Subject: Robot arm for tool magazines

Dear design office,

We supply handling units to builders of machining centres. They need a six-axis robot arm, complete with pedestal and gripper, that carries tool holders between the pockets of a ring magazine and the machine. We expect 1,000 a year.

The arm stands inside the ring and must serve all of it, so it has to make a full turn. Its wrist centre must reach 2,050 mm from the first axis. The flange must carry 50 kg, with the load's centre up to 250 mm ahead of it and 200 mm off its axis, since some builders fit their own tools. On long moves the first three axes should reach 160°/s, the next two 220°/s and the flange 320°/s. Repeatability is ±0.1 mm at the flange. The arms run two shifts a day for ten years.

The gripper takes HSK-A63 holders that weigh up to 5 kg with their tools, and must keep hold if the air fails. The tool flange follows ISO 9409-1-80-6-M8. Air comes at 6 bar through a G3/8 thread.

A drip tray surrounds the foot. Its opening is 1,000 mm across and its rim stands 450 mm above the floor; everything that slews must start above that. Coolant mist and chips are always about, so we need IP54. Our transport frame takes 728 kg for arm, pedestal and gripper together.

The drive amplifiers sit in our cabinet, which runs on 400 V three-phase and may draw 4 kW on average. The arm must unplug from it, and must know its position after a shutdown without a homing run.

The maker is a heavy machine shop with a sand foundry. It can't buy steel dies for large pieces, and its fitters assemble with hand tools and a one-tonne hoist.

Kind regards,
Purchasing, handling units

---

**What the load asks of each axis**

I start with 50 kg at its worst offset. Its centre lies 175 + 250 = 425 mm from the bend axis and 200 mm to the side, so 470 mm away in all. That is 50 × 9.81 × 0.47 = 230 N m on roll and bend, and 98 N m on the flange axis. With the arm stretched level, I estimate 2,850 N m at the shoulder with the load at the flange. With the wrist bent so that the load's centre lies in line with the arm, 470 instead of 175 mm out, that grows by 145 to about 3,000 N m.

For reach I take a lower arm of 870 mm, a forearm of 1,025 mm and a shoulder 400 mm ahead of the swivel axis. Stretched out, the wrist centre lies 400 + 870 + 1,026 = 2,296 mm from axis 1.

**Where the motors go**

The shoulder offset is more than reach. Motor 1 stands upright on axis 1. Its square flange reaches 90 mm toward the shoulder drum, whose lower rear corner lies 254 mm behind the shoulder axis. Below about 344 mm of offset the two would meet.

A counterweight or balancing link would relieve axis 2, but it would sweep the space behind the arm, where other pockets are. A 35 N m motor through 123:1 at 85% gives about 3,650 N m, so axis 2 holds the worst load at 82% of its rating. I leave the balancer out.

The three wrist motors could sit at the wrist. They weigh 8 kg each, and moving them there from behind the elbow shifts 24 kg by about 1.4 m. That adds 330 N m at the shoulder and uses 91% of its rating. Their leads would also have to cross the rolling forearm. I put them behind the elbow, where they partly balance the forearm, and drive the wrist through three concentric shafts.

**The three large joints**

Axes 1 to 3 use cycloidal reducers with built-in main bearings. A plain gearbox would need a separate slewing bearing and its seats. When the shoulder lifts with its peak of 7,300 N m, the arm's weight and acceleration also act 400 mm ahead of axis 1, and I estimate a tilt of 8,700 N m on reducer 1. It is rated for 11,000. The elbow sees 734 N m from the load and about 350 from forearm and wrist, against 1,580 from its drive.

A full turn defeats a plain end stop. A 40 mm dog and one fixed 60 mm buffer at 200 mm radius block about 29° between them, which leaves 331°. So the column's dog pushes a sprung lever aside, and the lever meets a buffer only past 180° either way. A flag on the lever works an overrun switch before that.

**The wrist trains**

The wrist motors are 130 mm square, so their centres must lie more than that apart. A 20-tooth pinion of module 2 straight onto a 40-tooth wheel gives only 60, so a 45-tooth transfer gear between them brings it to 150. With the 36:1 reducers, roll and bend have 72:1 in all; the flange has 50:1. The drives give 310, 270 and 170 N m.

The forearm line lies 50 mm above the elbow axis because motor 3's input hub, 50 mm across, passes under the 38 mm outer shaft. That leaves 6 mm between them.

The inner shaft is 12 mm thick and about 1.2 m long. Unsupported it would whirl near 1,000 rpm, yet it must run at 3,000. Four oil-soaked bushes, 320 mm apart, raise that to about 14,000.

Backlash matters here. For the bend's gears up to its reducer, (0.2/40 + 0.08/28)/36 gives 0.00022 rad, or 0.04 mm at the flange. The mitre gears are set with shims to hold that figure. Rolling the forearm also turns the two inner trains, which the controller has to cancel.

**Castings, plate and bar**

At 1,000 a year, with no steel dies, the housings are sand castings milled on their seats. That asks for draft, about 3 mm of stock on most machined faces and cores that can be carried. The base is grey iron, since it doesn't move and its mass sits low. Column, lower arm, elbow and wrist are A356, because iron would weigh 2.7 times as much in the same shape.

The lower arm is the hardest piece. Each swivel start bends and twists it across its hubs. I make it a closed hollow box with 10 mm walls in the middle, side walls of 14 mm at the lower hub and 20 at the upper, and floors of 25 to 34 mm where the reducers are screwed on.

The pedestal is S235: two 880 mm rings, a rolled shell and four gussets, 500 mm high. Eight anchors stand at 395 mm radius, and the tilt pulls the worst placed one with 2 × 8,700/(8 × 0.395) = 5.5 kN. Guards and panels are laser-cut sheet; the rolled guards are deburred by hand before painting. Gears are case-hardened 16MnCr5; shafts, pins and the tool flange are C45. Motors, reducers, mitre sets, bearings, seals and the gripper without its fingers are bought.

**Leads and air**

All plugs to the cabinet sit on one panel at the rear of the base. The harness loops round axis 1 on a shelf and a ledge, then runs through the hollow lower arm. One clamp inside it lets each half take the twist of one joint. No motor lead crosses the wrist. A coiled line takes air and signals across the roll axis, and a rotary feed-through takes them across the flange axis. A lithium pack feeds the encoders when the cabinet is off.

The gripper closes on the holder's 63 mm flange with tongues in its groove, so it holds by form, and a spring keeps the grip when the air fails.

**Building and servicing it**

The pedestal is welded first, then the base is bolted down while it is open from above. Reducer 1 is bolted from below through the pedestal, so the fitters need an open stand. Lower arm, elbow and wrist follow as units; the elbow and wrist are built on the bench. Three lifting rings screw into M20 threads on the column, to lift the arm without its pedestal; that is about 640 kg, within the one-tonne hoist. The roll or bend motor comes out with its pinion, which is 44 mm across and passes the 110 mm pilot hole. Grease rooms have a nipple and a second plug, or flush plugs.

**Against the brief**

- Reach: met, 2,296 mm against 2,050.
- Full turn: met, ±180°.
- 50 kg at the stated offset: met on holding torque at every axis. The tightest are bend, about 245 of 270 N m with some 15 for the wrist's own weight, and shoulder, 3,000 of 3,650. The 270 is what is left after losses in lifting; friction helps to hold, so at rest the bend motor needs at most 245/72 = 3.4 of its 5.39 N m. How much tilt the elbow's and the wrist's reducers bear is to be tested.
- Speeds: to be tested under load. Motor speed and ratio allow at least 180, 178, 178, 250, 250 and 360°/s, but the motors give rated torque only up to 1,500 rpm and touch these speeds in passing. Lifting the worst load at full reach at 160°/s would take 3,000 × 2.8 = 8.4 kW at the joint, and more with the reducer's losses, from a motor rated at 5.5 kW. Motor 2's curve must show 8.4/0.85 = 9.9 kW at 3,280 rpm for the length of a lift; if it doesn't, a larger motor must take its place in the design, with its peak still held to 7,300 N m, since reducer 1 and the stops are sized for that. The model has the 5.5 kW motor. By the same sum the elbow motor needs 3.6 kW against a rated 2.9, and the roll and bend motors up to 1.3 against 0.85, so their curves must show that too, or they must grow as well.
- Repeatability: to be tested.
- Ten years on two shifts: missed. I estimate a stress amplitude of 50 MPa in the lower arm against an endurance of 55. At the drive's peak I estimate 63 in one of its corners and 72 in one on the column, both above the endurance, so the controller ramps each start over about 0.35 s. Even then 55/50 is a factor of only 1.1, and a crack would drop arm and load. Before release, lower arm and column need thicker, rounder corners until the amplitude is at most 55/1.5 = 37 MPa, which adds mass. Their thickness and radii have to be worked out from the stresses there; the model still has the thinner, sharper corners. The life of reducers, bearings, gears and moving leads has yet to be worked out from the buyer's work cycle; any that fall short need a larger size or a planned replacement.
- Holder of 5 kg, also on the spring alone when the air fails: to be tested. The gripper isn't meant for the flange's 50 kg.
- Tool flange and air thread: met, with six M8 on an 80 mm circle and pilots of 100 and 50 mm, and a G3/8 socket on the panel.
- Drip tray: met. The pedestal is 880 mm across in an opening of 1,000, and the base starts at 500 mm, over the rim at 450; all that slews lies higher still.
- IP54: to be tested.
- 728 kg: missed. I estimate 817 kg, 12% over, and the thicker corners and perhaps larger motors will add to that. The ribbed iron base and large reducers buy stiffness with that mass, but this stays open: at least 89 kg must come off, or the buyer must agree to strengthen the transport frame or to have the arm shipped off its pedestal.
- Supply: 400 V is met by the motors; 4 kW on average is to be tested. The motors' ratings add up to 15.4 kW, so they can't all work at once for long.
- Unplugging, and position after a shutdown: met by the panel and the pack; the pack's life is to be tested.

Two limits fall to the controller. The stops hold the drives' peak torque but not a blow at full speed. And the shoulder reaches −90° only with the elbow folded to −60° or further; otherwise the wrist or its motors would hit the column. So I make both safety-rated limits, which cut the drives and set the brakes in time, whatever the motion program asks. They act earlier the faster an axis runs, so that a slow one still gets its full turn. The motors are bought with encoders rated for it. The amplifiers are the buyer's, and must be rated for it too; until that is confirmed and both limits are set up, no arm may run. The braking angles with 50 kg at full speed have to be measured.

design.py (build123d, millimetres) builds the pieces and their assembly, and ends with product, the parts list, where each made piece names the folder of its shop programs. Its other words: bodies: what moves as one, the first standing still; joins: how the copies of a body hold; joints: a tree, each at 0 in the pose drawn; couples: gears, screws, belts and cables; followers: pushed along until they touch; springs: their two ends; cables: drawn only; order: each copy with the way it comes from, and how far; show: about six seconds of the product at work; stands: false if it is held, hung or bolted down; mounted: what a wall, door or bench holds; pushed: stays until it is moved on; yearly: how many are made in a year; spec: the ratings, loads, sizes and flows of such a product; drives: what moves each axis; tools: tool points with their payload. Part 1 of 5:

FILE: design.py
"""Six-axis handling robot, 50 kg payload, on its riser and with its tool-holder gripper."""

import math
from bisect import bisect
from dataclasses import dataclass, replace
from functools import cache, partial
from itertools import accumulate

from build123d import *


# ---------------------------------------------------------------- axes

RISER_H = 500
SHOULDER_AHEAD, SHOULDER_UP = 400, 540
LOWER_ARM = 870
FOREARM_UP, FOREARM = 50, 1025
FLANGE_OUT = 175
SWIVEL, SHOULDER, ELBOW, BEND = -112, -3, -31, 28
RANGES = {"swivel": (-180, 180), "shoulder": (-90, 135), "elbow": (-68, 218), "roll": (-360, 360), "bend": (-125, 125), "turn": (-360, 360)}
# The elbow's 286 degrees begin at -68, where the forearm nears the shoulder drum.
# The shoulder goes back to its buffer with the elbow folded to -60 or further; in other poses the controller's safe limits keep the wrist and its motors off the column.

# Each link has its own frame: the arm points to -x, and the lower arm lies on the +y side.
ON_COLUMN = Pos(0, 0, RISER_H)
ON_BASE = ON_COLUMN * Rot(0, 0, -SWIVEL)
ON_ARM = ON_COLUMN * Pos(-SHOULDER_AHEAD, 0, SHOULDER_UP) * Rot(0, -SHOULDER, 0)
ON_ELBOW = ON_ARM * Pos(0, 0, LOWER_ARM) * Rot(0, ELBOW, 0)
ON_WRIST = ON_ELBOW * Pos(-FOREARM, 0, FOREARM_UP)
ON_HEAD = ON_WRIST * Rot(0, BEND, 0)

X, Y, Z = Vector(1, 0, 0), Vector(0, 1, 0), Vector(0, 0, 1)
STOCK = 3  # on the faces of castings that are machined
DRAFT = 1.5
LEAD_IN, EDGE_BREAK = 0.5, 0.3
SLIP, PRESS, SEAT = 0.04, 0.03, 0.01  # on the diameter: the play of pilots, the interference of press fits, and that of shafts in ball bearings (k5)

# ---------------------------------------------------------------- shapes


def facing(way, x=0, y=0, z=0, across=None):
    """The plane through a point that looks along way."""
    return Plane((x, y, z), x_dir=across or (Y if abs(way.X) > 0.9 else X), z_dir=way)


def flipped(plane):
    return Plane(plane.origin, x_dir=plane.x_dir, z_dir=-plane.z_dir)


def drafted(plane, height):
    """An upright plane, leaning back by the draft from its foot height under its origin."""
    return Plane(plane.origin - plane.z_dir * height * math.tan(math.radians(DRAFT)), x_dir=plane.x_dir, z_dir=plane.z_dir + Z * math.tan(math.radians(DRAFT)))


def polar(radius, angle):
    return radius * math.cos(math.radians(angle)), radius * math.sin(math.radians(angle))


def circle_of(count, radius, first=0):
    return tuple(polar(radius, first + 360 * k / count) for k in range(count))


def grid(x, y):
    return (x, y), (-x, y), (-x, -y), (x, -y)


def outline(*corners):
    """A flat face through corners (x, y), or (x, y, radius) where they are rounded."""
    points, ends, edges = [Vector(c[:2]) for c in corners], [], []
    for k, here in enumerate(points):
        back, on = (points[k - 1] - here).normalized(), (points[(k + 1) % len(points)] - here).normalized()
        radius, half = sum(corners[k][2:]), math.radians(back.get_angle(on)) / 2
        a, b = (here + way * (radius / math.tan(half)) for way in (back, on))
        ends.append((a, b, here + (back + on).normalized() * (radius / math.sin(half) - radius) if radius else None))
    for (_, last, _), (a, b, middle) in zip(ends[-1:] + ends, ends):
        edges += [Edge.make_line(last, a)] + ([Edge.make_three_point_arc(a, middle, b)] if middle is not None else [])
    face = Face(Wire(edges))
    return face if face.normal_at().Z > 0 else -face


def wrapped(*circles):
    """The face inside a band drawn round circles (x, y, radius), listed anticlockwise."""
    ways = [math.degrees(math.atan2(b[1] - a[1], b[0] - a[0]) - math.acos((a[2] - b[2]) / math.dist(a[:2], b[:2]))) for a, b in zip(circles, circles[1:] + circles[:1])]
    spot, edges = lambda c, angle: Vector(c[:2]) + Vector(polar(c[2], angle)), []
    for k, c in enumerate(circles):
        start, sweep = ways[k - 1], (ways[k] - ways[k - 1]) % 360
        edges += [Edge.make_three_point_arc(*(spot(c, start + sweep * f) for f in (0, 0.5, 1))), Edge.make_line(spot(c, ways[k]), spot(circles[(k + 1) % len(circles)], ways[k]))]
    return Face(Wire(edges))


def oblong(width, height, radius, x=0, y=0):
    return outline(*((x + u, y + v, radius) for u, v in grid(width / 2, height / 2)))


def octagon(flats, diagonal, radius=3):
    a, b = flats / 2, diagonal / math.sqrt(2) - flats / 2
    return outline(*((u, v, radius) for u, v in ((a, -b), (a, b), (b, a), (-b, a), (-a, b), (-a, -b), (-b, -a), (b, -a))))


def prism(face, start, end, plane=Plane.XY, draft=0, edge=0):
    """A face drawn from start to end above a plane, narrowing by draft, its last edge rounded."""
    face = Pos(0, 0, start) * (face if end > start else -face)
    solid = Solid.extrude_taper(face, (0, 0, end - start), draft) if draft else Solid.extrude(face, (0, 0, end - start))
    if edge:
        solid = solid.fillet(edge, solid.edges().filter_by(lambda e: all(abs((e @ t).Z - end) < 1e-3 for t in (0, 0.3, 1))))
    return plane.location * solid


def spun(*corners, plane=Plane.XY):
    """A profile of corners (radius, height[, corner radius]) revolved about a plane's normal."""
    return plane.location * Solid.revolve(Plane.XZ * outline(*corners), 360, Axis.Z)


def rod(d, start, end, plane=Plane.XY, at=(0, 0), bore=0, draft=0, edge=0):
    """A round bar or tube from start to end above a plane, narrowing by draft, its last edge rounded."""
    tip = d / 2 - abs(end - start) * math.tan(math.radians(draft))
    return plane.location * Pos(*at) * spun((bore / 2, start), (d / 2, start), (tip, end, edge), (bore / 2, end))


def section(x, y0, y1, z0, z1, n, mid, slope):
    """The outline across X at x: y0 to y1 wide at height mid, z0 to z1 high; n is its fullness above and below. Both halves lean in from mid by slope."""
    y, half, edges = (y0 + y1) / 2, (y1 - y0) / 2, []
    for high, power in zip((z1 - mid, z0 - mid), n):
        lean = min(slope * abs(high), 0.6 * half)
        turns = [k * math.pi / 400 for k in range(401)]
        rise = [abs(math.sin(t)) ** (2 / power) if 0 < k < 400 else 0 for k, t in enumerate(turns)]
        fine = [Vector(x, y + (half - lean * r) * math.copysign(abs(math.cos(t)) ** (2 / power), math.cos(t)), mid + high * r) for t, r in zip(turns, rise)]
        run = [0, *accumulate((b - a).length for a, b in zip(fine, fine[1:]))]
        spots = [(bisect(run, s := run[-1] * k / 16) - 1, s) for k in range(1, 16)]
        points = [fine[0], *(fine[i] + (fine[i + 1] - fine[i]) * ((s - run[i]) / (run[i + 1] - run[i])) for i, s in spots), fine[-1]]
        ways = [Vector(0, -lean, way * high).normalized() * (run[-1] / 16) for way in (1, -1)]
        edges.append(Edge.make_spline(points, ways, parameters=list(range(17)), scale=False))
    return Wire(edges)


def barrel(row, depth, about):
    """Rows that close an end over depth, as a barrel about "y" or "z"."""
    x, y0, y1, z0, z1, n, mid = row
    y, out = (y0 + y1) / 2, []
    for f in (0.12, 0.2, 0.3, 0.4, 0.5, 0.6, 0.7, 0.8, 0.87, 0.93, 0.97, 0.99, 1):
        fy, fz = (1, f) if about == "y" else (f, 1 - (1 - f) ** 4 * 1.3)
        out.append((x + depth * (1 - math.sqrt(1 - f * f)), y + (y0 - y) * fy, y + (y1 - y) * fy, mid + (z0 - mid) * fz, mid + (z1 - mid) * fz, n, mid))
    return out


def even(rows):
    """Rows at even steps, on curves that pass through the given ones and never overshoot them."""
    flat = [(*r[:5], *(r[5] if isinstance(r[5], tuple) else (r[5], r[5])), r[6]) for r in rows]
    steps = [math.hypot(b[0] - a[0], max(abs(v - u) for u, v in zip(a[1:5], b[1:5]))) for a, b in zip(flat, flat[1:])]
    rates = [[(v - u) / h for u, v in zip(a, b)] for a, b, h in zip(flat, flat[1:], steps)]
    slopes = [rates[0], *([2 * p * q / (p + q) if p * q > 0 else 0 for p, q in zip(a, b)] for a, b in zip(rates, rates[1:])), rates[-1]]
    out, count = [], min(max(round(sum(steps) / 15), 20), 40)
    for i in range(count):
        s, k = i * sum(steps) / (count - 1), 0
        while k < len(steps) - 1 and s > steps[k]:
            s, k = s - steps[k], k + 1
        t, h = s / steps[k], steps[k]
        r = [(1 + 2 * t) * (1 - t) ** 2 * a + t * (1 - t) ** 2 * h * p + t * t * (3 - 2 * t) * b + t * t * (t - 1) * h * q for a, b, p, q in zip(flat[k], flat[k + 1], slopes[k], slopes[k + 1])]
        out.append((*r[:5], (r[5], r[6]), r[7]))
    return out


def lofted(rows, mid, at=Plane.XY, wall=0, start=None, end=None):
    """A smooth solid along X through rows (x, y0, y1, z0, z1, fullness), parted at height mid; with wall, the room inside it. start, end: (depth, "y" or "z") closes that end as a barrel."""
    rows = [(r[0], r[1] + wall, r[2] - wall, r[3] + wall, r[4] - wall, r[5], mid) for r in rows]
    for way, how in ((1, start), (-1, end)):
        first, *rest = rows[::way]
        if how:
            rows = (barrel((first[0] + way * wall, *first[1:]), way * (how[0] - wall), how[1]) + rest)[::way]
    rows = even(rows)
    near = [(rows[max(k - 1, 0)], rows[min(k + 1, len(rows) - 1)]) for k in range(len(rows))]
    steep = [min(math.hypot(1, max(abs(b[1] - a[1]), abs(b[2] - a[2])) / (b[0] - a[0])), 4) for a, b in near]
    return Solid.make_loft([at * section(*r, math.tan(math.radians(DRAFT)) * s) for r, s in zip(rows, steep)])


# ---------------------------------------------------------------- machined features

PITCH = {3: 0.5, 4: 0.7, 5: 0.8, 6: 1, 8: 1.25, 10: 1.5, 12: 1.75, 16: 2, 20: 2.5}
TAP_DRILL = {3: 2.5, 4: 3.3, 5: 4.2, 6: 5, 8: 6.8, 10: 8.5, 12: 10.2, 16: 14, 20: 17.5}
CLEARANCE = {3: 3.4, 4: 4.5, 5: 5.5, 6: 6.6, 8: 9, 10: 11, 12: 13.5, 16: 17.5, 20: 22}
HEAD_D = {3: 5.5, 4: 7, 5: 8.5, 6: 10, 8: 13, 10: 16, 12: 18, 16: 24, 20: 30}
CENTRE = ((0, 0),)
POINT = 0.3  # a drill's cone, in diameters


@dataclass(frozen=True)
class Feature:
    name: str
    plane: Plane

    def moved(self, place):
        return replace(self, plane=Plane(place * self.plane.location))

    def places(self):
        return [self.plane.location * Pos(*p) for p in self.at]


@dataclass(frozen=True)
class Cut(Feature):
    """A milled face, recess or bore, round or (width, height), from above its plane to depth under it. A fit has a lead-in."""
    d: float
    depth: float = 0
    at: tuple = CENTRE
    above: float = 8
    fit: bool = False

    def shape(self):
        if isinstance(self.d, tuple):
            return prism(oblong(*self.d, 0), -self.depth, self.above)
        r = self.d / 2
        mouth = [(r, -LEAD_IN), (r + LEAD_IN, 0), (r + LEAD_IN, self.above)] if self.fit else [(r, self.above)]
        return spun((0, -self.depth), (r, -self.depth), *mouth, (0, self.above))


@dataclass(frozen=True)
class Hole(Feature):
    """A drilled, tapped or reamed hole; depth is that of its full size."""
    d: float
    depth: float
    at: tuple = CENTRE
    kind: str = "drill"
    through: bool = True
    above: float = 1
    fine: float = 0  # the pitch of a fine thread
    sink: float = 0  # the diameter of a countersink
    unreamed: float = 1.5  # how far the drill goes past the reamer in a blind hole

    @property
    def drill(self):
        return {"drill": self.d, "ream": round(self.d - (0.2 if self.d < 13 else 0.5), 1), "tap": self.d - self.fine if self.fine else TAP_DRILL.get(self.d)}[self.kind]

    @property
    def drilled(self):
        return self.depth + (0 if self.through or self.kind == "drill" else 2 * PITCH[self.d] if self.kind == "tap" else self.unreamed)

    def shape(self):
        r, core = self.d / 2, self.drill / 2
        step = [(core, -self.depth), (core, -self.drilled)] if self.drilled > self.depth else []
        mouth = [(self.sink / 2, self.above), (self.sink / 2, 0), (r, r - self.sink / 2)] if self.sink else [(r, self.above)]
        return spun((0, self.above), *mouth, (r, -self.depth), *step, (0, -self.drilled - (0 if self.through else POINT * self.drill)))

    def threads(self):
        ends = [((p * Pos()).position, (p * Pos(0, 0, -self.depth)).position) for p in self.places()]
        return [{"male": False, "d": self.d, "pitch": self.fine or PITCH[self.d], "from": tuple(a), "to": tuple(b)} for a, b in ends if self.kind == "tap"]


@dataclass(frozen=True)
class Screws(Feature):
    """A pattern of screws: the plane is under their heads, and their thread starts grip further on. Those of the reducers are of class 12.9. All go in with thread locker, which also seals those that reach into grease."""
    d: int
    length: float
    grip: float
    at: tuple = CENTRE

    def clear(self, above=1):
        return Hole(f"{self.name} holes", self.plane, CLEARANCE[self.d], self.grip + 0.5, self.at, above=above)

    def sunk(self, above=8):
        return Cut(f"{self.name} seats", self.plane, HEAD_D[self.d] + (1 if self.d < 10 else 2), 0, self.at, above)

    def tapped(self, through=0):
        depth = through or self.length - self.grip + math.ceil(1.5 * PITCH[self.d])
        return Hole(f"{self.name} threads", self.plane.offset(-self.grip), self.d, depth, self.at, "tap", bool(through))


def zero_mark(plane):
    """Each axis but the first has a drilled mark on both of its links; they line up at its zero, which tells the encoder its turn"""
    return Hole("Zero mark", plane.offset(1), 4, 3, through=False)


def machine(*features):
    """Takes features off the piece that is being built, in their order."""
    for feature in features:
        add([place * feature.shape() for place in feature.places()], mode=Mode.SUBTRACT, clean=False)


@dataclass(frozen=True)
class Turned:
    """A turned blank along z from start: steps (diameter, height where it ends) outside and inside, with their edges chamfered."""
    outside: tuple
    inside: tuple = ()
    start: float = 0
    edge: float = LEAD_IN

    def profile(self, steps, way):
        """(radius, height) along the outside (way 1) or the bore (way -1)."""
        points, low = [], self.start
        for k, (d, high) in enumerate(steps):
            r, drilled = d / 2, way < 0 and d < 14
            rise = [way * (d - steps[n][0]) / 2 * (not drilled) if 0 <= n < len(steps) else d for n in (k - 1, k + 1)]
            points += [(r - way * self.edge, low), (r, low + self.edge)] if rise[0] > self.edge else [(r, low)]
            points += [(r, high - self.edge), (r - way * self.edge, high)] if rise[1] > self.edge else [(r, high)]
            low = high
        return points

    def shape(self):
        bore = self.profile(self.inside, -1) or [(0, self.start), (0, self.outside[-1][1])]
        return spun(*self.profile(self.outside, 1), *bore[::-1])


@dataclass(frozen=True)
class Key:
    """A parallel key, DIN 6885, on the +x side of a shaft."""
    shaft: float
    width: float
    height: float
    sunk: float
    length: float

    @property
    def floor(self):
        return self.shaft / 2 - self.sunk

    @property
    def reach(self):
        return self.floor + self.height + 0.2

    def shape(self, middle=0):
        return prism(wrapped(*((0, middle + s * (self.length - self.width) / 2, self.width / 2) for s in (-1, 1))), self.floor, self.floor + self.height, Plane.YZ)

    def way(self, start, end):
        return prism(oblong(self.reach, self.width, 0, self.reach / 2), start, end)


@dataclass(frozen=True)
class Teeth:
    """Involute teeth of 20 degrees, the first on +x. Each is thinned by backlash."""
    module: float
    count: int
    start: float = 0
    end: float = 0
    backlash: float = 0.05

    @property
    def pitch_r(self):
        return self.module * self.count / 2

    @property
    def tip_d(self):
        return self.module * (self.count + 2)

    def flank(self, r, height):
        """Half the tooth's thickness, as an angle, at a height over a pitch circle of radius r."""
        involute = lambda radius: math.tan(a := math.acos(min(r * math.cos(math.radians(20)) / radius, 1))) - a
        return math.degrees((math.pi * self.module / 2 - self.backlash) / (2 * r) + involute(r) - involute(r + height))

    def gaps(self):
        r, pitch = self.pitch_r, 360 / self.count
        heights = (-1.25 * self.module, -0.5 * self.module, 0.3 * self.module, self.module + 0.25)
        left, right = ([polar(r + h, pitch / 2 + s * (pitch / 2 - self.flank(r, h))) for h in heights] for s in (-1, 1))
        root = Wire.make_polygon([*right[1::-1], *left[:2]], close=False)
        gap = Face(Wire([Edge.make_three_point_arc(*left[1:]), Edge.make_line(left[3], right[3]), Edge.make_three_point_arc(*right[:0:-1]), *root.edges()]))
        return [Rot(0, 0, k * pitch) * prism(gap, self.start - 1, self.end + 1) for k in range(self.count)]

    def mitre(self, width):
        """A mitre gear's toothed cone, its apex at the origin."""
        cone, m = self.pitch_r * math.sqrt(2), self.module
        heights = [f * m for f in (-1.25, -0.6, -0.15, 0.4, 1)]
        tooth = [(h, -1) for h in heights] + [(h, 1) for h in heights[::-1]]
        ring = [polar((cone + h) / (cone - h), 360 * k / self.count + s * math.sqrt(2) * self.flank(cone, h)) for k in range(self.count) for h, s in tooth]
        fluted = Solid.make_loft([Wire.make_polygon([(x * z, y * z, z) for x, y in ring]) for z in (self.pitch_r / 3, self.pitch_r * 1.3)], ruled=True)
        spot = lambda along, h: ((along + h) / math.sqrt(2), (along - h) / math.sqrt(2))
        toe, heel = spot(cone - width, -1.6 * m), spot(cone, -1.6 * m)
        return fluted & spun((0, toe[1]), toe, spot(cone - width, 2 * m), spot(cone, 2 * m), heel, (0, heel[1]))


def meshing(driver, phase, follower, direction):
    """The angle of a follower's first tooth, when it lies in that direction from its driver."""
    return direction + 180 + 180 / follower.count - (phase - direction) * driver.count / follower.count


# ---------------------------------------------------------------- standard parts


@cache
def cap_screw(d, length):
    """ISO 4762."""
    with BuildPart() as screw:
        add(spun((0, -length), (d / 2 - 0.5, -length), (d / 2, 0.5 - length), (d / 2, 0), (HEAD_D[d] / 2, 0), (HEAD_D[d] / 2, 0.9 * d), (0.44 * HEAD_D[d], d), (0, d)))
        add(prism(outline(*circle_of(6, 0.48 * d)), 0.45 * d, d), mode=Mode.SUBTRACT)
    return screw.part


def screwed(link, *patterns):
    return [link * place * cap_screw(p.d, p.length) for p in patterns for place in p.places()]


def dowel(d, length):
    """ISO 2338."""
    return Turned(((d, length),)).shape()


def diamond_pin(d, length, shank=None):
    """A locating pin whose round shank is pressed in. Its head is relieved to two lands on y: it clocks a piece, and gives 0.1 either way along x, toward the round pin or pilot"""
    shank, land = shank or length / 2, d / 5
    side = ((land / 2, -d / 2), (0.4 * d, 0), (land / 2, d / 2))
    with BuildPart() as pin:
        add(Turned(((d + PRESS, shank), (d - SLIP, length))).shape())
        add(prism(oblong(2 * d, 2 * d, 0) - outline(*side, *((-x, -y) for x, y in side)), shank, length), mode=Mode.SUBTRACT)
    return pin.part


def radial(at, z, centre=(0, 0)):
    """A place whose x points away from centre."""
    return facing(Z, *at, z, across=Vector(at) - Vector(centre)).location


def washer(bore, outside, thickness):
    return rod(outside, 0, thickness, bore=bore)


WASHERS = {5: (5.3, 10, 1), 12: (13, 24, 2.5), 16: (17, 30, 3), 20: (21, 37, 3)}  # ISO 7089, hardened to 300 HV
TOOTHED_WASHER = (6.4, 11, 0.7)  # DIN 6798 A; its teeth bite through the paint


def washers(link, *patterns, size=None):
    """One under each head."""
    size = size or WASHERS[patterns[0].d]
    return [link * place * Pos(0, 0, -size[2]) * washer(*size) for p in patterns for place in p.places()]


def countersunk_screw(d, length):
    """ISO 10642."""
    with BuildPart() as screw:
        add(spun((0, -length), (d / 2 - 0.5, -length), (d / 2, 0.5 - length), (d / 2, -0.62 * d), (1.12 * d, 0), (0, 0)))
        add(prism(outline(*circle_of(6, 0.38 * d)), -0.4 * d, 0), mode=Mode.SUBTRACT)
    return screw.part


def set_screw(d):
    """ISO 4026, as long as it is thick."""
    with BuildPart() as screw:
        add(rod(d, 0, -d, edge=0.8))
        add(prism(outline(*circle_of(6, 0.29 * d)), -0.4 * d, 0), mode=Mode.SUBTRACT)
    return screw.part


def hexagon_nut(d, flats, height):
    """ISO 4032."""
    with BuildPart() as blank:
        add(prism(outline(*circle_of(6, flats / math.sqrt(3))), 0, height))
        add(rod(d, 0, height), mode=Mode.SUBTRACT)
    return blank.part


def grommet(d, length, lip, *bores):
    """A split rubber grommet, 3% larger than its hole of d, its lip on z = 0; bores are (diameter, y)."""
    with BuildPart() as rubber:
        add([rod(1.03 * d, -length, 0), rod(d + 2 * lip, 0, 3)])
        add([rod(bore, -length, 3, at=(0, y)) for bore, y in bores], mode=Mode.SUBTRACT)
    return rubber.part


def o_ring(bore, cord):
    return Solid.make_torus((bore + cord) / 2, cord / 2)


def circlip(groove, outside, thickness):
    """DIN 471, as it sits in its groove."""
    with BuildPart() as clip:
        add(rod(outside, 0, thickness, bore=groove))
        add(prism(oblong(outside, groove / 6, 0, outside / 2), 0, thickness), mode=Mode.SUBTRACT)
    return clip.part


@dataclass(frozen=True)
class Bearing:
    """A sealed ball bearing, only one of whose rings is pressed; the inner ring is drawn with its row of balls."""
    name: str
    bore: float
    outside: float
    width: float
    kind: str = "2RS"

    @property
    def seat(self):
        """The bore that the outer ring slides into, H7; the shaft is then k5."""
        return self.outside + 2 * SEAT

    @property
    def tight_seat(self):
        """The bore that the outer ring is pressed into, N7."""
        return self.outside - 2 * SEAT

    @property
    def journal(self):
        """The shaft that the inner ring then slides on, g6."""
        return self.bore - 2 * SEAT

    def ring(self, inner):
        pitch, wall = (self.bore + self.outside) / 2, (self.outside - self.bore) / 2
        balls = Pos(0, 0, self.width / 2) * Solid.make_torus(pitch / 2, 0.3 * wall + (0 if inner else 0.03))
        with BuildPart() as ring:
            add(Turned(((pitch - 0.4 * wall if inner else self.outside, self.width),), ((self.bore if inner else pitch - 0.1 * wall, self.width),)).shape() if wall > 7 else rod(pitch - 0.4 * wall if inner else self.outside, 0, self.width, bore=self.bore if inner else pitch - 0.1 * wall))
            add(balls, mode=Mode.ADD if inner else Mode.SUBTRACT)
        return ring.part


# Their fits take 0.015 of the roll bearing's radial clearance of 0.018 to 0.036, and 0.009 of the nest bearings' 0.013 to 0.028
ROLL_BEARING, NEST_BEARING = Bearing("61910", 50, 72, 12, "2RS C3"), Bearing("61805", 25, 37, 7, "2RS C3")
MIDDLE_BEARING, SUPPORT_BEARING = Bearing("6005", 25, 47, 12), Bearing("6010", 50, 80, 16)
PINION_BEARING, INNER_BEARING = Bearing("61808", 40, 52, 7), Bearing("61804", 20, 32, 7)
CROSS_BEARING, IDLER_BEARING = Bearing("6002", 15, 32, 9), Bearing("6001", 12, 28, 8)
TRANSFER_BEARING, NOSE_BEARING = Bearing("6202", 15, 35, 11), INNER_BEARING


@dataclass(frozen=True)
class ShaftSeal:
    """DIN 3760 A, its open side on +z, toward the grease."""
    shaft: float
    seat: float
    width: float

    def shape(self):
        lip, coat, w = self.shaft / 2, self.seat / 2 + 0.1, self.width
        with BuildPart() as seal:
            add(spun((lip + 1, 0), (coat - 0.5, 0), (coat, 0.5), (coat, w - 0.5), (coat - 0.5, w), (coat - 2, w), (coat - 2, 2), (lip + 3, 2), (lip + 3, w - 1), (lip + 1, w - 1), (lip, w - 2), (lip, w - 3)))
        return seal.part


ROLL_SEAL, NEST_SEAL, CORE_SEAL = ShaftSeal(48, 62, 8), ShaftSeal(40, 52, 7), ShaftSeal(19, 32, 7)

MOTOR_KEY, SMALL_KEY = Key(35, 10, 8, 5, 50), Key(19, 6, 6, 3.5, 22)
ROLL_KEY, BEND_KEY = Key(38, 8, 5, 3.1, 22), Key(25, 6, 4, 2.5, 18)
TURN_KEY, SPUR_KEY = Key(12, 4, 4, 2.5, 20), Key(15, 5, 5, 3, 12)

GREASE_THREAD, FLUSH_PLUG, CLAMP_THREAD = 6, 8, 8


def make_grease_nipple():
    """DIN 71412 A."""
    with BuildPart() as nipple:
        add(spun((0, -6), (GREASE_THREAD / 2, -6), (GREASE_THREAD / 2, 4), (2.2, 7), (3.2, 9), (2.2, 11), (0, 11)))
        add(prism(outline(*circle_of(6, 5)), 0, 4))
    return nipple.part


def make_grease_plug():
    with BuildPart() as plug:
        add(rod(GREASE_THREAD, -6, 0))
        add(rod(10, 0, 3, edge=0.8))
        add(prism(outline(*circle_of(6, 1.8)), 0, 3), mode=Mode.SUBTRACT)
    return plug.part


def make_relief_valve():
    with BuildPart() as valve:
        add([rod(GREASE_THREAD, -6, 0), prism(outline(*circle_of(6, 5)), 0, 6), rod(7, 6, 10, edge=1.5)])
    return valve.part


EARTH_SCREW = Screws("Earth screw", Plane.XY.offset(1.5), 4, 6, 1.5)
LUG_MOUTH = (18, 0, 2.5)


def make_earth_lug():
    """A toothed ring terminal; its lead leaves along +x."""
    with BuildPart() as lug:
        add([rod(9, 0, EARTH_SCREW.grip), prism(oblong(12, 4, 0, 8), 0, EARTH_SCREW.grip), rod(4.5, 9, LUG_MOUTH[0], facing(X, z=LUG_MOUTH[2]))])
        machine(EARTH_SCREW.clear())
    return lug.part


CLAMP_UP, CLAMP_BORE = 26, 22


def make_hose_clamp():
    """A hinged ring on a stud; the hose runs along x."""
    with BuildPart() as clamp:
        add(rod(CLAMP_BORE + 14, -14, 14, facing(X, z=CLAMP_UP), edge=2))
        add(prism(outline(*circle_of(6, 9)), 0, 9))
        add(rod(CLAMP_THREAD, -8, 0))
        add(rod(CLAMP_BORE, -15, 15, facing(X, z=CLAMP_UP)), mode=Mode.SUBTRACT)
    return clamp.part


FITTING_SCREWS = Screws("Fitting screw", Plane.XY.offset(6), 6, 12, 6, grid(18, 38))
FITTING_PLATE = oblong(70, 92, 12)
POWER_BUNDLE, SIGNAL_BUNDLE, BUNDLE_Y, ARM_HARNESS = 22, 20, 12, 24  # the two bundles of the base lie side by side; no harness bends tighter than three diameters
CONDUIT_D, CONDUIT_BORE, CONDUIT_WAY, FITTING_H = 54, 48, 50, 45
ARM_CONDUIT_D, ARM_CONDUIT_BORE, ARM_CONDUIT_WAY, SWIVEL_FOOT = 34, 29, 46, 12
ELBOW_R, SWIVEL_R, COLLAR = 3 * POWER_BUNDLE + 2, 3 * ARM_HARNESS + 2, 26
SWIVEL_UP = SWIVEL_FOOT + SWIVEL_R


def swept(d, radius, foot=0):
    """A quarter bend that rises from foot and ends along +x."""
    return Solid.revolve(Face(Wire.make_circle(d / 2, Plane.XY.offset(foot))), 90, Axis((radius, 0, foot), Y))


def make_conduit_fitting(elbow=False):
    """A flanged end for conduit, straight or swept round toward +x."""
    side = facing(X, ELBOW_R, 0, ELBOW_R)
    with BuildPart() as fitting:
        add(prism(FITTING_PLATE, 0, FITTING_SCREWS.grip))
        add([swept(CONDUIT_D + 2, ELBOW_R), rod(CONDUIT_D + 10, 0, COLLAR, side, edge=3)] if elbow else rod(CONDUIT_D + 8, 0, FITTING_H, edge=2))
        add([swept(CONDUIT_WAY, ELBOW_R), rod(CONDUIT_D, 0, COLLAR, side)] if elbow else [rod(CONDUIT_WAY, 0, FITTING_H), rod(CONDUIT_D, FITTING_H - COLLAR, FITTING_H)], mode=Mode.SUBTRACT)
        machine(FITTING_SCREWS.clear())
    return fitting.part


def swivel_foot(play):
    return [rod(46 + 2 * play, 4 - play, SWIVEL_FOOT + 4), rod(52 + 2 * play, 6 - play, 9 + play)]


def make_conduit_flange():
    """The fixed part of a swivelling elbow."""
    with BuildPart() as flange:
        add([prism(FITTING_PLATE, 0, FITTING_SCREWS.grip), rod(60, 0, SWIVEL_FOOT, edge=1)])
        add([*swivel_foot(0.03), rod(ARM_CONDUIT_WAY - 6, 0, SWIVEL_FOOT)], mode=Mode.SUBTRACT)
        machine(FITTING_SCREWS.clear())
    return flange.part


def make_conduit_swivel():
    """Its turning part, a smooth quarter bend; the conduit leaves along +x."""
    side = facing(X, SWIVEL_R, 0, SWIVEL_UP)
    with BuildPart() as elbow:
        add([*swivel_foot(0), swept(ARM_CONDUIT_D + 6, SWIVEL_R, SWIVEL_FOOT), rod(ARM_CONDUIT_D + 12, 0, COLLAR, side, edge=3)])
        add([rod(ARM_CONDUIT_D - 2, 0, SWIVEL_FOOT), swept(ARM_CONDUIT_D - 2, SWIVEL_R, SWIVEL_FOOT), rod(ARM_CONDUIT_D, 0, COLLAR, side)], mode=Mode.SUBTRACT)
    return elbow.part


def fitting_seat(plane, wall):
    """The hole and threads for a conduit fitting in a cast wall."""
    return [Hole("Cable way", plane, CONDUIT_WAY, wall + 1), FITTING_SCREWS.moved(plane.location).tapped()]


# ---------------------------------------------------------------- terminal boxes

BOX_WALL, LID_T, LID_POST = 6, 4, 7
TERMINAL_SCREW = Screws("Terminal screw", Plane.XY.offset(BOX_WALL), 6, 12, BOX_WALL, circle_of(2, 34))
LID_SCREW = Screws("Lid screw", Plane.XY.offset(LID_T), 4, 12, LID_T)


@dataclass(frozen=True)
class Entry:
    """It screws into a box's wall: a straight, keyed socket with its plug, or a gland that grips a cable or conduit of the size bore."""
    name: str
    thread: int
    body: float
    out: float
    bore: float = 0

    def shape(self):
        with BuildPart() as entry:
            add([rod(self.thread, -BOX_WALL, 0), prism(outline(*circle_of(6, self.body / 2)), 0, 4), rod(0.84 * self.body, 0, self.out, edge=1)])
            add(rod(self.body, 0.25 * self.out, (0.9 if self.bore else 0.6) * self.out, edge=2))
            if self.bore:
                add([rod(min(self.bore, self.thread - 5), -BOX_WALL, self.out), rod(self.bore, 6, self.out)], mode=Mode.SUBTRACT)
        return entry.part


M40, M23, M17, M12 = Entry("M40 box plug", 25, 44, 90), Entry("M23 box plug", 20, 27, 66), Entry("M17 box plug", 16, 22, 54), Entry("M12 box plug", 12, 16, 48)
CONDUIT_GLAND, TRUNK_GLAND = Entry("Conduit gland", 32, 46, 36, ARM_CONDUIT_D), Entry("Trunk gland", 32, 40, 30, 20)
COIL_GLAND, EARTH_GLAND = Entry("Coil gland", 16, 22, 24, 10), Entry("Earth gland", 12, 16, 18, 3)


@dataclass(frozen=True)
class TerminalBox:
    """A die-cast box with its rail of terminals (length, width, x, y). Its ports are (entry, side, along, up); roof is how much of its top the lid leaves at -x; ways are holes (d, x, y) in its floor.
    The cores between ports and rail aren't drawn"""
    name: str
    size: tuple
    rail: tuple
    ports: dict
    roof: float = 0
    ways: tuple = ()

    @property
    def screws(self):
        return TERMINAL_SCREW.moved(Pos(*self.rail[2:]))

    @property
    def lid_screws(self):
        length, width, height = self.size
        return replace(LID_SCREW, at=grid((length - self.roof) / 2 - LID_POST, width / 2 - LID_POST)).moved(Pos(self.roof / 2, 0, height))

    def port(self, name):
        (length, width, height), (entry, side, u, v) = self.size, self.ports[name]
        spot = (u, v, height) if side.Z else (side.X * length / 2, u, v) if side.X else (u, side.Y * width / 2, v)
        return Hole(name, facing(side, *spot), entry.thread, BOX_WALL + 1, kind="tap", fine=1.5)

    def holes(self):
        return [self.screws.clear(), self.lid_screws.tapped(), *map(self.port, self.ports)]

    def make_box(self):
        length, width, height = self.size
        inside = lambda roof: oblong(length - roof - 2 * BOX_WALL, width - 2 * BOX_WALL, 0, roof / 2)
        with BuildPart() as box:
            add(prism(oblong(length, width, LID_POST), 0, height))
            add([prism(inside(0), BOX_WALL, height - BOX_WALL), prism(inside(self.roof), BOX_WALL, height)], mode=Mode.SUBTRACT)
            add([place * rod(12, -height, -LID_T) for place in self.lid_screws.places()])
            add(prism(oblong(*self.rail[:2], 1, *self.rail[2:]), BOX_WALL, height - 10))
            machine(*self.holes(), *(Hole("Way", Plane.XY.offset(BOX_WALL), d, BOX_WALL + 1, (at,)) for d, *at in self.ways))
        return box.part

    def make_lid(self):
        length, width, height = self.size
        with BuildPart() as lid:
            add(prism(oblong(length - self.roof, width, LID_POST, self.roof / 2), height, height + LID_T, edge=2))
            machine(self.lid_screws.clear())
        return lid.part


HARNESS_WAY_D = 64
COLUMN_BOX = TerminalBox("Terminal box", (100, 160, 54), (44, 64, 0, 30), {
    "power 1": (M40, X, -26, 30), "encoder 1": (M12, X, -60, 42), "power 2": (M40, X, 26, 30), "encoder 2": (M12, X, 60, 16), "user": (M12, X, 60, 42),
    "arm": (CONDUIT_GLAND, -X, 3, 25), "earth": (EARTH_GLAND, -X, 45, 13)}, ways=((HARNESS_WAY_D, 0, -39),))
BEAM_BOX = TerminalBox("Beam terminal box", (160, 66, 46), (50, 26, 28, -4), {"arm": (CONDUIT_GLAND, Z, -52, 0), "coil": (COIL_GLAND, Y, -45, 16), "trunk": (TRUNK_GLAND, Y, 48, 24)}, roof=56)
WRIST_BOX = TerminalBox("Wrist terminal box", (130, 66, 46), (50, 24, 6, 2), {
    "trunk": (TRUNK_GLAND, -Y, -34, 24), "power 3": (M23, -X, -8, 21), "encoder 3": (M12, -X, 13, 35),
    **{f"power {k}": (M17, Y, x, 19) for k, x in ((5, -42), (6, -8), (4, 26))}, **{f"encoder {k}": (M12, Y, x, 36) for k, x in ((5, -25), (6, 9), (4, 43))}})
BOXES = (COLUMN_BOX, BEAM_BOX, WRIST_BOX)

# ---------------------------------------------------------------- servo motors


@dataclass(frozen=True)
class Plug:
    """An angled, keyed socket with its plug; the lead leaves along +x."""
    thread: int
    body: float
    up: float
    out: float

    def shape(self):
        side = facing(X, z=self.up)
        with BuildPart() as plug:
            add([rod(self.thread, -8, 0), rod(self.body, 0, self.up + self.body / 2 + 1.5, edge=8), rod(self.body - 5, 0, self.out, side, edge=3), rod(self.body, self.body / 2 + 6, self.out - 16, side, edge=2)])
        return plug.part


MOTOR_PLUG, POWER_PLUG = Plug(20, 27, 26, 58), Plug(25, 44, 32, 86)  # M23 and M40


@dataclass(frozen=True)
class Motor:
    """A housed AC servo with brake and absolute encoder: its face on z = 0, its shaft along +z, its plugs on +x."""
    side: float
    pilot: float
    screws: Screws
    key: Key
    shaft: float
    end_thread: int
    stator: float
    brake: float
    encoder: float
    seal: tuple
    power: Plug
    stagger: float

    @property
    def flats(self):
        return self.side - 8

    @property
    def diagonal(self):
        return 2 * math.hypot(*self.screws.at[0]) - HEAD_D[self.screws.d] - 6

    @property
    def key_middle(self):
        return self.shaft - self.key.length / 2 - 4

    @property
    def seal_z(self):
        return -0.3 * self.seal[1]

    def sockets(self):
        """For power and brake, and for the encoder."""
        return [Hole("Plug", facing(X, self.flats / 2, s * 16, 40 - self.stator + s * self.stagger), plug.thread, 10, kind="tap", fine=1.5) for s, plug in ((1, self.power), (-1, MOTOR_PLUG))]

    def end_hole(self):
        return Hole("Shaft end", Plane.XY.offset(self.shaft), self.end_thread, 20, kind="tap", through=False)

    def rotor_parts(self, play):
        """Shaft, magnet drum, brake disc and code disc; with play, the room that they turn in."""
        back, gap = self.stator + self.brake, 20 * play
        return [rod(self.key.shaft + 2 * play, -back - 22 - gap, self.shaft, edge=1), rod(self.key.shaft + 8 + 2 * play, 12 - self.stator - play, -12 + play),
                rod(self.side / 2 + gap, 24 - self.stator - gap, -28 + gap), rod(0.6 * self.side + gap, 12 - back - gap, 18 - back + gap), rod(self.side / 3 + gap, -back - 16 - gap, -back - 14 + gap)]

    def make_stator(self):
        bore, cord = self.seal
        with BuildPart() as stator:
            add(prism(octagon(self.side, 1.3 * self.side), -self.screws.grip, 0))
            add(rod(self.pilot - SLIP, 0, 5, edge=1))
            add(prism(octagon(self.flats, self.diagonal, 6), -self.screws.grip, -self.stator, edge=2))
            add(self.rotor_parts(0.04) + [rod(bore + 2.7 * cord, -0.8 * cord, 0, bore=bore)], mode=Mode.SUBTRACT)
            machine(self.screws.clear(), *self.sockets())
        return stator.part

    def make_brake(self):
        with BuildPart() as brake:
            add(prism(octagon(self.flats - 10, self.diagonal - 8, 6), -self.stator, -self.stator - 14))
            add(prism(octagon(self.flats, self.diagonal, 6), -self.stator - 14, -self.stator - self.brake, edge=3))
            add(self.rotor_parts(0.04), mode=Mode.SUBTRACT)
        return brake.part

    def make_encoder(self):
        back = -self.stator - self.brake
        with BuildPart() as encoder:
            add(prism(octagon(self.flats - 12, self.diagonal - 8, 16), back, back - self.encoder + 6, draft=6, edge=7))
            add(rod(0.4 * self.side, back - self.encoder + 7, back - self.encoder, edge=3))
            add([rod(0.6 * self.side, back - 24, back), rod(0.2 * self.side, back - self.encoder - 1, back - self.encoder + 3)], mode=Mode.SUBTRACT)
        return encoder.part

    def make_rotor(self):
        with BuildPart() as rotor:
            add(self.rotor_parts(0))
            add(self.key.shape(self.key_middle), mode=Mode.SUBTRACT)
            machine(self.end_hole())
        return rotor.part

    def seat(self, place, wall):
        """The pilot bore and threads in the wall that carries it."""
        face = Plane(place * flipped(Plane.XY).location)
        return [Cut("Motor pilot", face, self.pilot, wall + 1, fit=True), self.screws.moved(place).tapped(wall + 1)]

    def plugs(self, place, twist):
        return [place * hole.plane.location * Rot(0, 0, twist) for hole in self.sockets()]


# Flanges of 180 (pilot 114.3, M12 on 200) and 130 (pilot 110, M8 on 145)
SWIVEL_MOTOR = Motor(180, 114.3, Screws("Motor screw", facing(-Z, z=-18), 12, 35, 18, circle_of(4, 100, 45)), MOTOR_KEY, 76, 8, 150, 50, 40, (122, 3), POWER_PLUG, 21)
SHOULDER_MOTOR, ELBOW_MOTOR = replace(SWIVEL_MOTOR, stator=190), replace(SWIVEL_MOTOR, stator=125)
WRIST_MOTOR = Motor(130, 110, Screws("Wrist motor screw", facing(-Z, z=-12), 8, 30, 12, circle_of(4, 72.5, 45)), SMALL_KEY, 40, 6, 160, 75, 42, (116, 2), MOTOR_PLUG, 18)


MOTOR_WALL, CARRIER_GRIP, LIP, PILOT_H, CORD, INPUT_D = 20, 25, 5, 12, 3, 24
CARRIER_DOWEL = (10, 30)


@dataclass(frozen=True)
class Reducer:
    """Two-stage cycloidal reducer with its main bearings: the carrier's face on z = 0, the motor behind it on -z."""
    ratio: int
    flange: float
    pilot: float
    carrier: float
    length: float
    case_screws: Screws
    carrier_screws: Screws
    crank_r: float
    crank_d: float
    motor_behind: float

    @property
    def seat_z(self):
        return self.case_screws.plane.origin.Z - self.case_screws.grip

    @property
    def motor(self):
        return Pos(0, 0, -self.motor_behind)

    @property
    def room(self):
        return self.pilot - 12

    @property
    def race(self):
        return self.carrier - 24

    @property
    def levels(self):
        """Where the front bearing, the two discs and the rear bearing begin, and where the last ends."""
        return [-round(f * self.length) for f in (0.18, 0.34, 0.52, 0.7, 0.86)]

    @property
    def planet_d(self):
        return 2 * self.crank_r - INPUT_D - 1

    @property
    def cranks(self):
        return circle_of(3, self.crank_r)

    @property
    def posts(self):
        return circle_of(3, 0.3 * self.carrier, 60)

    @property
    def case_seal(self):
        return self.pilot - 2 * CORD, CORD

    @property
    def carrier_seal(self):
        return 2 * self.crank_r + self.planet_d + 7, CORD

    @property
    def dowel_hole(self):
        """Between two screws: its diamond pin clocks the link, which the carrier's rim centres."""
        return Hole("Carrier dowel hole", Plane.XY, CARRIER_DOWEL[0], CARRIER_DOWEL[1] / 2, ((math.hypot(*self.carrier_screws.at[0]), 0),), "ream", False)

    @property
    def input_screw(self):
        return Screws("Input screw", Plane.XY.offset(SWIVEL_MOTOR.shaft + 14 - self.motor_behind), 8, 30, 14)

    def make_case(self):
        top, (a, b, _, d, e) = self.case_screws.plane.origin.Z, self.levels
        with BuildPart() as case:
            add(Turned(((self.room - 6, self.seat_z - PILOT_H), (self.pilot - SLIP, self.seat_z), (self.flange, top), (self.pilot - 8, -10)),
                       ((self.carrier + 10, d), (self.carrier - 4, b), (self.carrier + 10, a), (self.carrier + 0.2, -10)), e).shape())
            add([rod(8, d + 1, b - 1, at=p) for p in circle_of(40, self.carrier / 2 - 2)])
            machine(self.case_screws.clear())
        return case.part

    def make_main_bearing(self):
        a, b, *_ = self.levels
        return Turned(((self.carrier + 10, a - b),), ((self.race + 0.06, a - b),)).shape()

    def make_carrier(self):
        a, b, _, d, e = self.levels
        with BuildPart() as carrier:
            add(Turned(((self.race, a + 0.03), (self.carrier - SLIP, 0)), start=b).shape())
            add(Turned(((self.carrier, e - 0.03), (self.race, d)), start=-self.length).shape())
            add([rod(0.17 * self.carrier, d, b, at=p) for p in self.posts])
            add([rod(52, -self.length, 0), rod(self.carrier_seal[0] - 4, -21, 0), *(rod(self.crank_d, e, 0, at=p) for p in self.cranks)], mode=Mode.SUBTRACT)
            add(rod(self.carrier_seal[0] + 2.7 * CORD, -0.8 * CORD, 0, bore=self.carrier_seal[0]), mode=Mode.SUBTRACT)
            machine(self.carrier_screws.tapped(), self.dowel_hole)
        return carrier.part

    def make_disc(self):
        """Drawn on its pitch circle, without its lobes"""
        _, b, c, *_ = self.levels
        with BuildPart() as disc:
            add(rod(self.carrier - 13, 0.5, b - c - 1.5, bore=54))
            add([rod(self.crank_d, 0, b - c, at=p) for p in self.cranks] + [rod(0.2 * self.carrier, 0, b - c, at=p) for p in self.posts], mode=Mode.SUBTRACT)
        return disc.part

    def make_crank(self):
        return Turned(((self.crank_d, -20), (self.planet_d, -8)), start=self.levels[4]).shape()

    def make_input_gear(self):
        start = self.motor.position.Z
        end = start + SWIVEL_MOTOR.shaft
        with BuildPart() as gear:
            add(Turned(((50, end + 18), (INPUT_D, -10)), ((MOTOR_KEY.shaft, end), (CLEARANCE[8], end + self.input_screw.grip), (14, -10)), start + 10).shape())
            add(MOTOR_KEY.way(start, end), mode=Mode.SUBTRACT)
        return gear.part

    def housing_seat(self, place, face=0):
        """What the housing of its case and motor needs: seat, pilot, threads and motor seat."""
        seat = Plane(place * Pos(0, 0, self.seat_z))
        return [Cut("Reducer seat", seat, face or self.flange + 24), Cut("Reducer pilot", seat, self.pilot, PILOT_H + 0.8 * CORD, fit=True), self.case_screws.moved(place).tapped(),
                *SWIVEL_MOTOR.seat(place * self.motor, MOTOR_WALL)]

    def link_seat(self, place):
        """What the link on its carrier needs: a recess, screw holes with seats for their washers, and a dowel hole."""
        screws, (_, washer_d, washer_t) = self.carrier_screws.moved(place), WASHERS[self.carrier_screws.d]
        return [Cut("Carrier recess", flipped(Plane(place * Pos(0, 0, -LIP))), self.carrier, LIP, fit=True), Cut("Carrier washer seats", screws.plane.offset(-washer_t), washer_d + 1, at=screws.at, above=5), screws.clear(),
                replace(self.dowel_hole, plane=flipped(Plane(place)), depth=self.dowel_hole.depth + 1)]


def carrier_screws(name, d, length, radius):
    grip = CARRIER_GRIP + WASHERS[d][2]
    return Screws(name, Plane.XY.offset(grip), d, length, grip, circle_of(12, radius, 15))


# With 50 kg at full reach axis 2 holds 2850 Nm, and axis 1 is tilted by 4100 Nm, or by 8700 Nm when the shoulder lifts with its peak torque
MAIN = Reducer(123, 325, 284, 245, 137, Screws("Case screw", Plane.XY.offset(-42), 12, 55, 30, circle_of(16, 152, 11.25)), carrier_screws("Carrier screw", 16, 55, 100), 47, 34, 162)
MIDDLE = Reducer(100, 280, 240, 204, 104, Screws("Elbow case screw", Plane.XY.offset(-25), 12, 45, 25, circle_of(12, 130, 15)), carrier_screws("Elbow carrier screw", 12, 45, 83), 39, 22, 250)

# Where the carriers' faces lie: axis 1 and 2 in the column's frame, axis 3 in the elbow's
DECK_Z, SWIVEL_Z, HUB_Y, TOP_HUB_Y = 145, 148, 115, 180
SWIVEL_SEAT = facing(-Z, z=SWIVEL_Z, across=-Y).location
SHOULDER_SEAT = facing(Y, -SHOULDER_AHEAD, HUB_Y, SHOULDER_UP).location
ELBOW_SEAT = facing(Y, y=TOP_HUB_Y, across=Z).location
MAIN_GREASE = Hole("Grease ways", flipped(Plane(MAIN.motor)), GREASE_THREAD, MOTOR_WALL + 1, circle_of(2, 104, 90), "tap")
ELBOW_GREASE = Hole("Grease ways", Plane.XY.offset(13), GREASE_THREAD, 14, circle_of(2, 28), "tap")
INPUT_SEAL = Turned(((40, 7),), ((INPUT_D, 7),))  # DIN 3760

# The same steel dog, sunk in its seat and drawn down on its collar, serves all end stops of axes 1 to 3; the fixed ones wear a buffer sleeve.
# They hold the drives' peak torque, 36 kN at most; from full speed the controller's safe limits brake the axis before its range ends
DOG_D, DOG_H, DOG_SUNK, DOG_COLLAR, DOG_BOSS_R, DOG_BOSS_H, BUFFER_D = 40, 33, 20, (58, 5), 31, 66, 60
STOP_GAP = 0.25  # degrees from the end of a range to its buffer, which gives 1.1 more at the shoulder and 1.3 at the elbow under peak torque
DOG_RELIEF = 0.5  # under its spigot, so that only the collar bears
DOG_SCREW = Screws("Dog screw", Plane.XY.offset(16), 16, 65, 16 + DOG_SUNK)
DOG = Turned(((DOG_D - SLIP, 0), DOG_COLLAR, (DOG_D - SLIP, DOG_H)), ((CLEARANCE[DOG_SCREW.d], DOG_SCREW.grip - DOG_SUNK), (26, DOG_H)), DOG_RELIEF - DOG_SUNK)


def make_stop_dog():
    with BuildPart() as dog:
        add(DOG.shape())
    return dog.part


def make_buffer():
    return rod(BUFFER_D, DOG_COLLAR[1], DOG_H - 1, bore=DOG_D, edge=2)


def dog_face(plane):
    return Cut("Dog face", plane, 2 * DOG_BOSS_R + 2, above=5)


def dog_seat(plane):
    return [Cut("Dog seat", plane, DOG_D, DOG_SUNK, above=STOCK + 1, fit=True), DOG_SCREW.moved(plane.location).tapped()]


def buffer_spots(joint, radius, zero):
    """Where the two fixed stops of a joint stand: the moving dog, at the angle zero when the joint is, meets their sleeves just past the range."""
    past = STOP_GAP + 2 * math.degrees(math.asin((DOG_D + BUFFER_D) / (4 * radius)))
    return tuple(polar(radius, zero - end - s * past) for end, s in zip(RANGES[joint], (-1, 1)))


def spread(plane, spots):
    return [Plane(plane.location * Pos(*spot)) for spot in spots]


# ---------------------------------------------------------------- base

FOOT_R, FOOT_T, SKIRT_R, FOOT_RAISE = 420, 33, 366, 4
FOOT_BOLT_R, WASHER_T = 392, WASHERS[20][2]
FOOT_LUG = (163, 76, 60)  # angle, width and height
DECK_T, HUB_RING, BASE_RIBS, BASE_RIB_T, RIB_LOW = 12, (122, 140), 8, 12, 20  # the ribs run from a ring round the carrier to the skirt
FOOT_SCREWS = Screws("Foot screw", Plane.XY.offset(FOOT_T - STOCK + WASHER_T), 20, 55, FOOT_T - STOCK + WASHER_T, tuple(polar(FOOT_BOLT_R, 45 + 90 * k + s * 14) for k in range(4) for s in (-1, 1)))
FOOT_DOWELS = Hole("Dowel holes", Plane.XY.offset(FOOT_T), 12, FOOT_T + 1, circle_of(2, FOOT_BOLT_R, 45), "ream")
FOOT_DOWEL, FOOT_DOWEL_SUNK = (FOOT_DOWELS.d, 40), 15
BOX_X, BOX_W, BOX_Z = 520, 310, 72  # connector box at the rear
PANEL, PANEL_T, PANEL_SIZE, BOX_MOUTH = facing(X, BOX_X, 0, BOX_Z), 4.76, (300, 128), (BOX_W - 50, 2 * BOX_Z - 48, 10)
GASKET_T, GASKET_GAP = 1.5, 1.2  # free, and squeezed
PANEL_SCREWS = Screws("Panel screw", PANEL.offset(GASKET_GAP + PANEL_T), 6, 16, GASKET_GAP + PANEL_T, grid(141, 57) + grid(47, 57))
BOX_OUTLET = drafted(facing(-Y, 445, -BOX_W / 2, BOX_Z + 2), BOX_Z + 2 - FOOT_RAISE)
POST_ANGLE, POST_GAP = -153, 8.5  # the post where the conduit goes in, and the guard's gap to each side of it

POST_T, POST_W, POST_FOOT, POST_TOP, POST_X = 33, 94, DECK_Z - 10, 262, SKIRT_R - 21.5
POST = Plane(Rot(0, 0, POST_ANGLE) * drafted(facing(X, POST_X + POST_T / 2, 0, 195), 195 - POST_FOOT).location)
GUARD_Z, GUARD_H, GUARD_T, GUARD_R = 68, 204, 1.9, SKIRT_R - 0.7
GUARD_SWEEP, GUARD_SCREW_UP = 180 - POST_GAP - 0.2, 12
GUARD_STARTS = (POST_ANGLE + POST_GAP, POST_ANGLE + 180.2)
GUARD_ANGLES = [[8 + 52 * k for k in range(count)] for count in (3, 4)]
GUARD_SCREWS = [Screws("Guard screw", Plane(Rot(0, 0, start + a) * facing(X, GUARD_R + GUARD_T + TOOTHED_WASHER[2], 0, GUARD_Z + GUARD_SCREW_UP).location), 6, 12, GUARD_T + TOOTHED_WASHER[2] + 0.3)
                for start, angles in zip(GUARD_STARTS, GUARD_ANGLES) for a in angles]

# Swivel stop on the deck: the column's dog swings a sprung lever 23 degrees at the end of the range; at 27 its flag leaves the switch, at 33 it meets a buffer, straight behind the dog
DOG_R, PIVOT_X, LEVER_Z, LEVER_T, LEVER_W, LEVER_REACH, LEVER_TAIL = 200, 292, 187, 15.88, 32, 102, 22
PIVOT_D, PIVOT_DEEP, SPRING_POST_X = 16, 25, 352
LEVER_STOP, LEVER_STRUCK = 33, 87  # its angle at a buffer, and how far from the pivot it is struck
SWIVEL_BUFFER = Vector(PIVOT_X, 0) + Vector(polar(LEVER_STRUCK, 180 - LEVER_STOP)) + Vector(polar((LEVER_W + BUFFER_D) / 2, 90 - LEVER_STOP))
SWIVEL_STOPS = spread(Plane.XY.offset(LEVER_Z - 10), [(SWIVEL_BUFFER.X, s * SWIVEL_BUFFER.Y) for s in (1, -1)])
SWITCH_R, SWITCH_TRIP, SWITCH_GAP = 58, 27, 1  # its face is wholly covered up to 23 degrees, and wholly clear from 31
SWITCH_SEAT = Hole("Switch thread", Plane.XY.offset(DECK_Z), 8, 13, ((PIVOT_X - SWITCH_R, 0),), "tap", fine=1)
SPRING_POST_H = 34
FIXED_POST = Screws("Spring post", Plane.XY.offset(LEVER_Z + SPRING_POST_H), 6, 45, SPRING_POST_H, ((SPRING_POST_X, 0),))

# The harness of axis 1 lies on a floor all the way: its outer leg on a shelf over the stop, its inner leg on a ledge of the column, and its fold rolls over both
SHELF_R, SHELF_ENDS, SHELF_UP, SHELF_T, LEDGE_R, LEDGE_T = (238, 362), (-112, 84), 85, 4.76, 234, 10
LOOP_Z = DECK_Z + SHELF_UP + SHELF_T
SHELF_SCREWS = Screws("Shelf screw", Plane.XY.offset(SHELF_T), 6, 16, SHELF_T, tuple(polar(r, a) for a in (-102, -44, 44, 78) for r in (254, 336)))
SHELF_STUD = 10
LOOP_MIDDLE, POWER_FOLD, SIGNAL_FOLD = 268, 83, 61  # the lanes lie a fold's radius to each side of the middle
SHELF_CLAMP_AT, LEDGE_CLAMP_AT = 68, 110
LOOP_CLAMP_HOLES = ((-8, 18), (8, 18))
SHELF_CLAMP = Rot(0, 0, SHELF_CLAMP_AT) * facing(Z, LOOP_MIDDLE + SIGNAL_FOLD, 0, LOOP_Z, across=-Y).location
LEDGE_CLAMP = Rot(0, 0, LEDGE_CLAMP_AT) * facing(Z, LOOP_MIDDLE - SIGNAL_FOLD, 0, LOOP_Z, across=Y).location
SHELF_CLAMP_SCREWS, LEDGE_CLAMP_SCREWS = (Screws("Loop clamp screw", facing(-Z, z=-t), 6, 20, t, LOOP_CLAMP_HOLES).moved(place) for place, t in ((SHELF_CLAMP, SHELF_T), (LEDGE_CLAMP, LEDGE_T)))
ZERO_PIN_R, ZERO_PIN_SWIVEL = 345, -90  # at this angle a pin of 8 drops through the column's disc into the post

BASE_CUTS = [
    *(Cut("Foot pad", flipped(Plane.XY), (210, 210), at=((x, y),), above=6) for x, y in grid(272, 272)),
    *MAIN.link_seat(Rot(0, 0, SWIVEL) * SWIVEL_SEAT),
    Cut("Washer seats", FOOT_SCREWS.plane.offset(-WASHER_T), 39, at=FOOT_SCREWS.at), FOOT_SCREWS.clear(), FOOT_DOWELS,
    Cut("Pivot face", Plane.XY.offset(LEVER_Z), (120, 52), at=((PIVOT_X + 32, 0),)), Hole("Pivot hole", Plane.XY.offset(LEVER_Z), PIVOT_D, PIVOT_DEEP + 2, ((PIVOT_X, 0),), "ream", False),
    FIXED_POST.tapped(), *(cut for stop in SWIVEL_STOPS for cut in (dog_face(stop), *dog_seat(stop))),
    Hole("Zero pin hole", Plane.XY.offset(POST_TOP), 8, 12, (polar(ZERO_PIN_R, POST_ANGLE),), "ream", False),
]
BOX_BACK = SKIRT_R + 8
SWITCH_WAY, SWITCH_WAY_D = facing(X, BOX_BACK, 0, 84), 10
BASE_EARTH = facing(X, BOX_BACK, -70, 44).location
BASE_JIG = [*(s.tapped(13) for s in GUARD_SCREWS), SWITCH_SEAT, Hole("Lead way", SWITCH_WAY, SWITCH_WAY_D, 24), PANEL_SCREWS.tapped(), *fitting_seat(BOX_OUTLET, 26), *fitting_seat(POST, POST_T),
            EARTH_SCREW.moved(BASE_EARTH).tapped(), Hole("Shelf threads", Plane.XY.offset(DECK_Z), SHELF_SCREWS.d, DECK_T + 1, SHELF_SCREWS.at, "tap")]
BASE_CLAMPING = Hole("Clamping holes", Plane.XY.offset(FOOT_T), 9, FOOT_T, tuple(polar(FOOT_BOLT_R + 8, a + s * 6) for a in (90, 180, 270) for s in (-1, 1)))  # they hold it on the mill


def base_box_room():
    """The box's room, and its flat face for the panel."""
    return prism(oblong(*BOX_MOUTH), BOX_BACK - BOX_X, 0, PANEL) + prism(oblong(BOX_W + 10, 2 * BOX_Z + 10, 0), 0, 10, PANEL)


@cache
def base_outside():
    under, low, lug = DECK_Z - DECK_T, SWIVEL_Z - CARRIER_GRIP - STOCK, FOOT_LUG
    with BuildSketch() as pocket:
        Circle(SKIRT_R - 12)
        Circle(HUB_RING[1], mode=Mode.SUBTRACT)
        with PolarLocations(SKIRT_R, BASE_RIBS, 180 / BASE_RIBS):
            Rectangle(2 * SKIRT_R, BASE_RIB_T, mode=Mode.SUBTRACT)
        add(outline((0, 0), polar(2 * SKIRT_R, 90 - 180 / BASE_RIBS), polar(2 * SKIRT_R, 90 + 180 / BASE_RIBS)), mode=Mode.INTERSECT)
        fillet(pocket.vertices(), 18)
    bay = prism(pocket.face(), RIB_LOW - 1, under, draft=DRAFT, edge=10)
    with BuildPart() as base:
        add(spun((0, FOOT_RAISE), (FOOT_R, FOOT_RAISE), (FOOT_R - 1, FOOT_T, 4), (SKIRT_R, FOOT_T, 4), (SKIRT_R - 2.4, DECK_Z, 8), (135, DECK_Z, 4), (134, SWIVEL_Z + LIP, 2),
                 (86, SWIVEL_Z + LIP), (78, SWIVEL_Z - 8, 6), (0, SWIVEL_Z - 8)))
        add(prism(outline((300, -BOX_W / 2), (BOX_X + 7, -BOX_W / 2, 10), (BOX_X + 7, BOX_W / 2, 10), (300, BOX_W / 2)), FOOT_RAISE, 2 * BOX_Z - 2, draft=DRAFT))
        add([Rot(0, 0, 45 + 90 * k) * prism(wrapped((*polar(FOOT_BOLT_R - 4, -14), 30), (FOOT_BOLT_R - 4, 0, 30), (*polar(FOOT_BOLT_R - 4, 14), 30)), FOOT_RAISE, -STOCK, draft=4) for k in range(4)])
        add(Rot(0, 0, lug[0]) * prism(oblong(52, lug[1], 8, SKIRT_R + 14), FOOT_T - 2, lug[2], draft=6, edge=4))
        add(spun((0, -10), (SKIRT_R - 10, -10), (SKIRT_R - 11, RIB_LOW), (HUB_RING[0] + 2, RIB_LOW, 4), (HUB_RING[0] - 1, low, 4), (80, low), (72, SWIVEL_Z - 21, 6), (0, SWIVEL_Z - 21)), mode=Mode.SUBTRACT)
        add([Rot(0, 0, 360 * k / BASE_RIBS) * bay for k in range(BASE_RIBS)], mode=Mode.SUBTRACT)
        add(Rot(0, 0, POST_ANGLE) * prism(oblong(POST_T, POST_W, 10, POST_X), POST_FOOT, POST_TOP, draft=DRAFT, edge=3))
        add(prism(wrapped((PIVOT_X, 0, 21), (SPRING_POST_X, 0, 10)), DECK_Z - 6, LEVER_Z + STOCK, draft=DRAFT))
        add([rod(2 * DOG_BOSS_R + 3, -DOG_BOSS_H, STOCK, stop, draft=DRAFT) for stop in SWIVEL_STOPS])
    return base.part


@cache
def cast_base():
    with BuildPart() as base:
        add(base_outside())
        add(base_box_room(), mode=Mode.SUBTRACT)
    return base.part


def make_base():
    with BuildPart() as base:
        add(cast_base())
        machine(BASE_CLAMPING, *BASE_CUTS, *BASE_JIG)
    return base.part


SHELF_HOLES = [replace(SHELF_SCREWS.clear(), sink=2.24 * SHELF_SCREWS.d), SHELF_CLAMP_SCREWS.moved(Pos(0, 0, SHELF_T - LOOP_Z)).clear()]
SHELF_THREAD = Hole("Thread", Plane.XY.offset(SHELF_UP), SHELF_SCREWS.d, 14, kind="tap", through=False)
LOOP_CLAMP_THREADS = SHELF_CLAMP_SCREWS.moved(SHELF_CLAMP.inverse()).tapped()
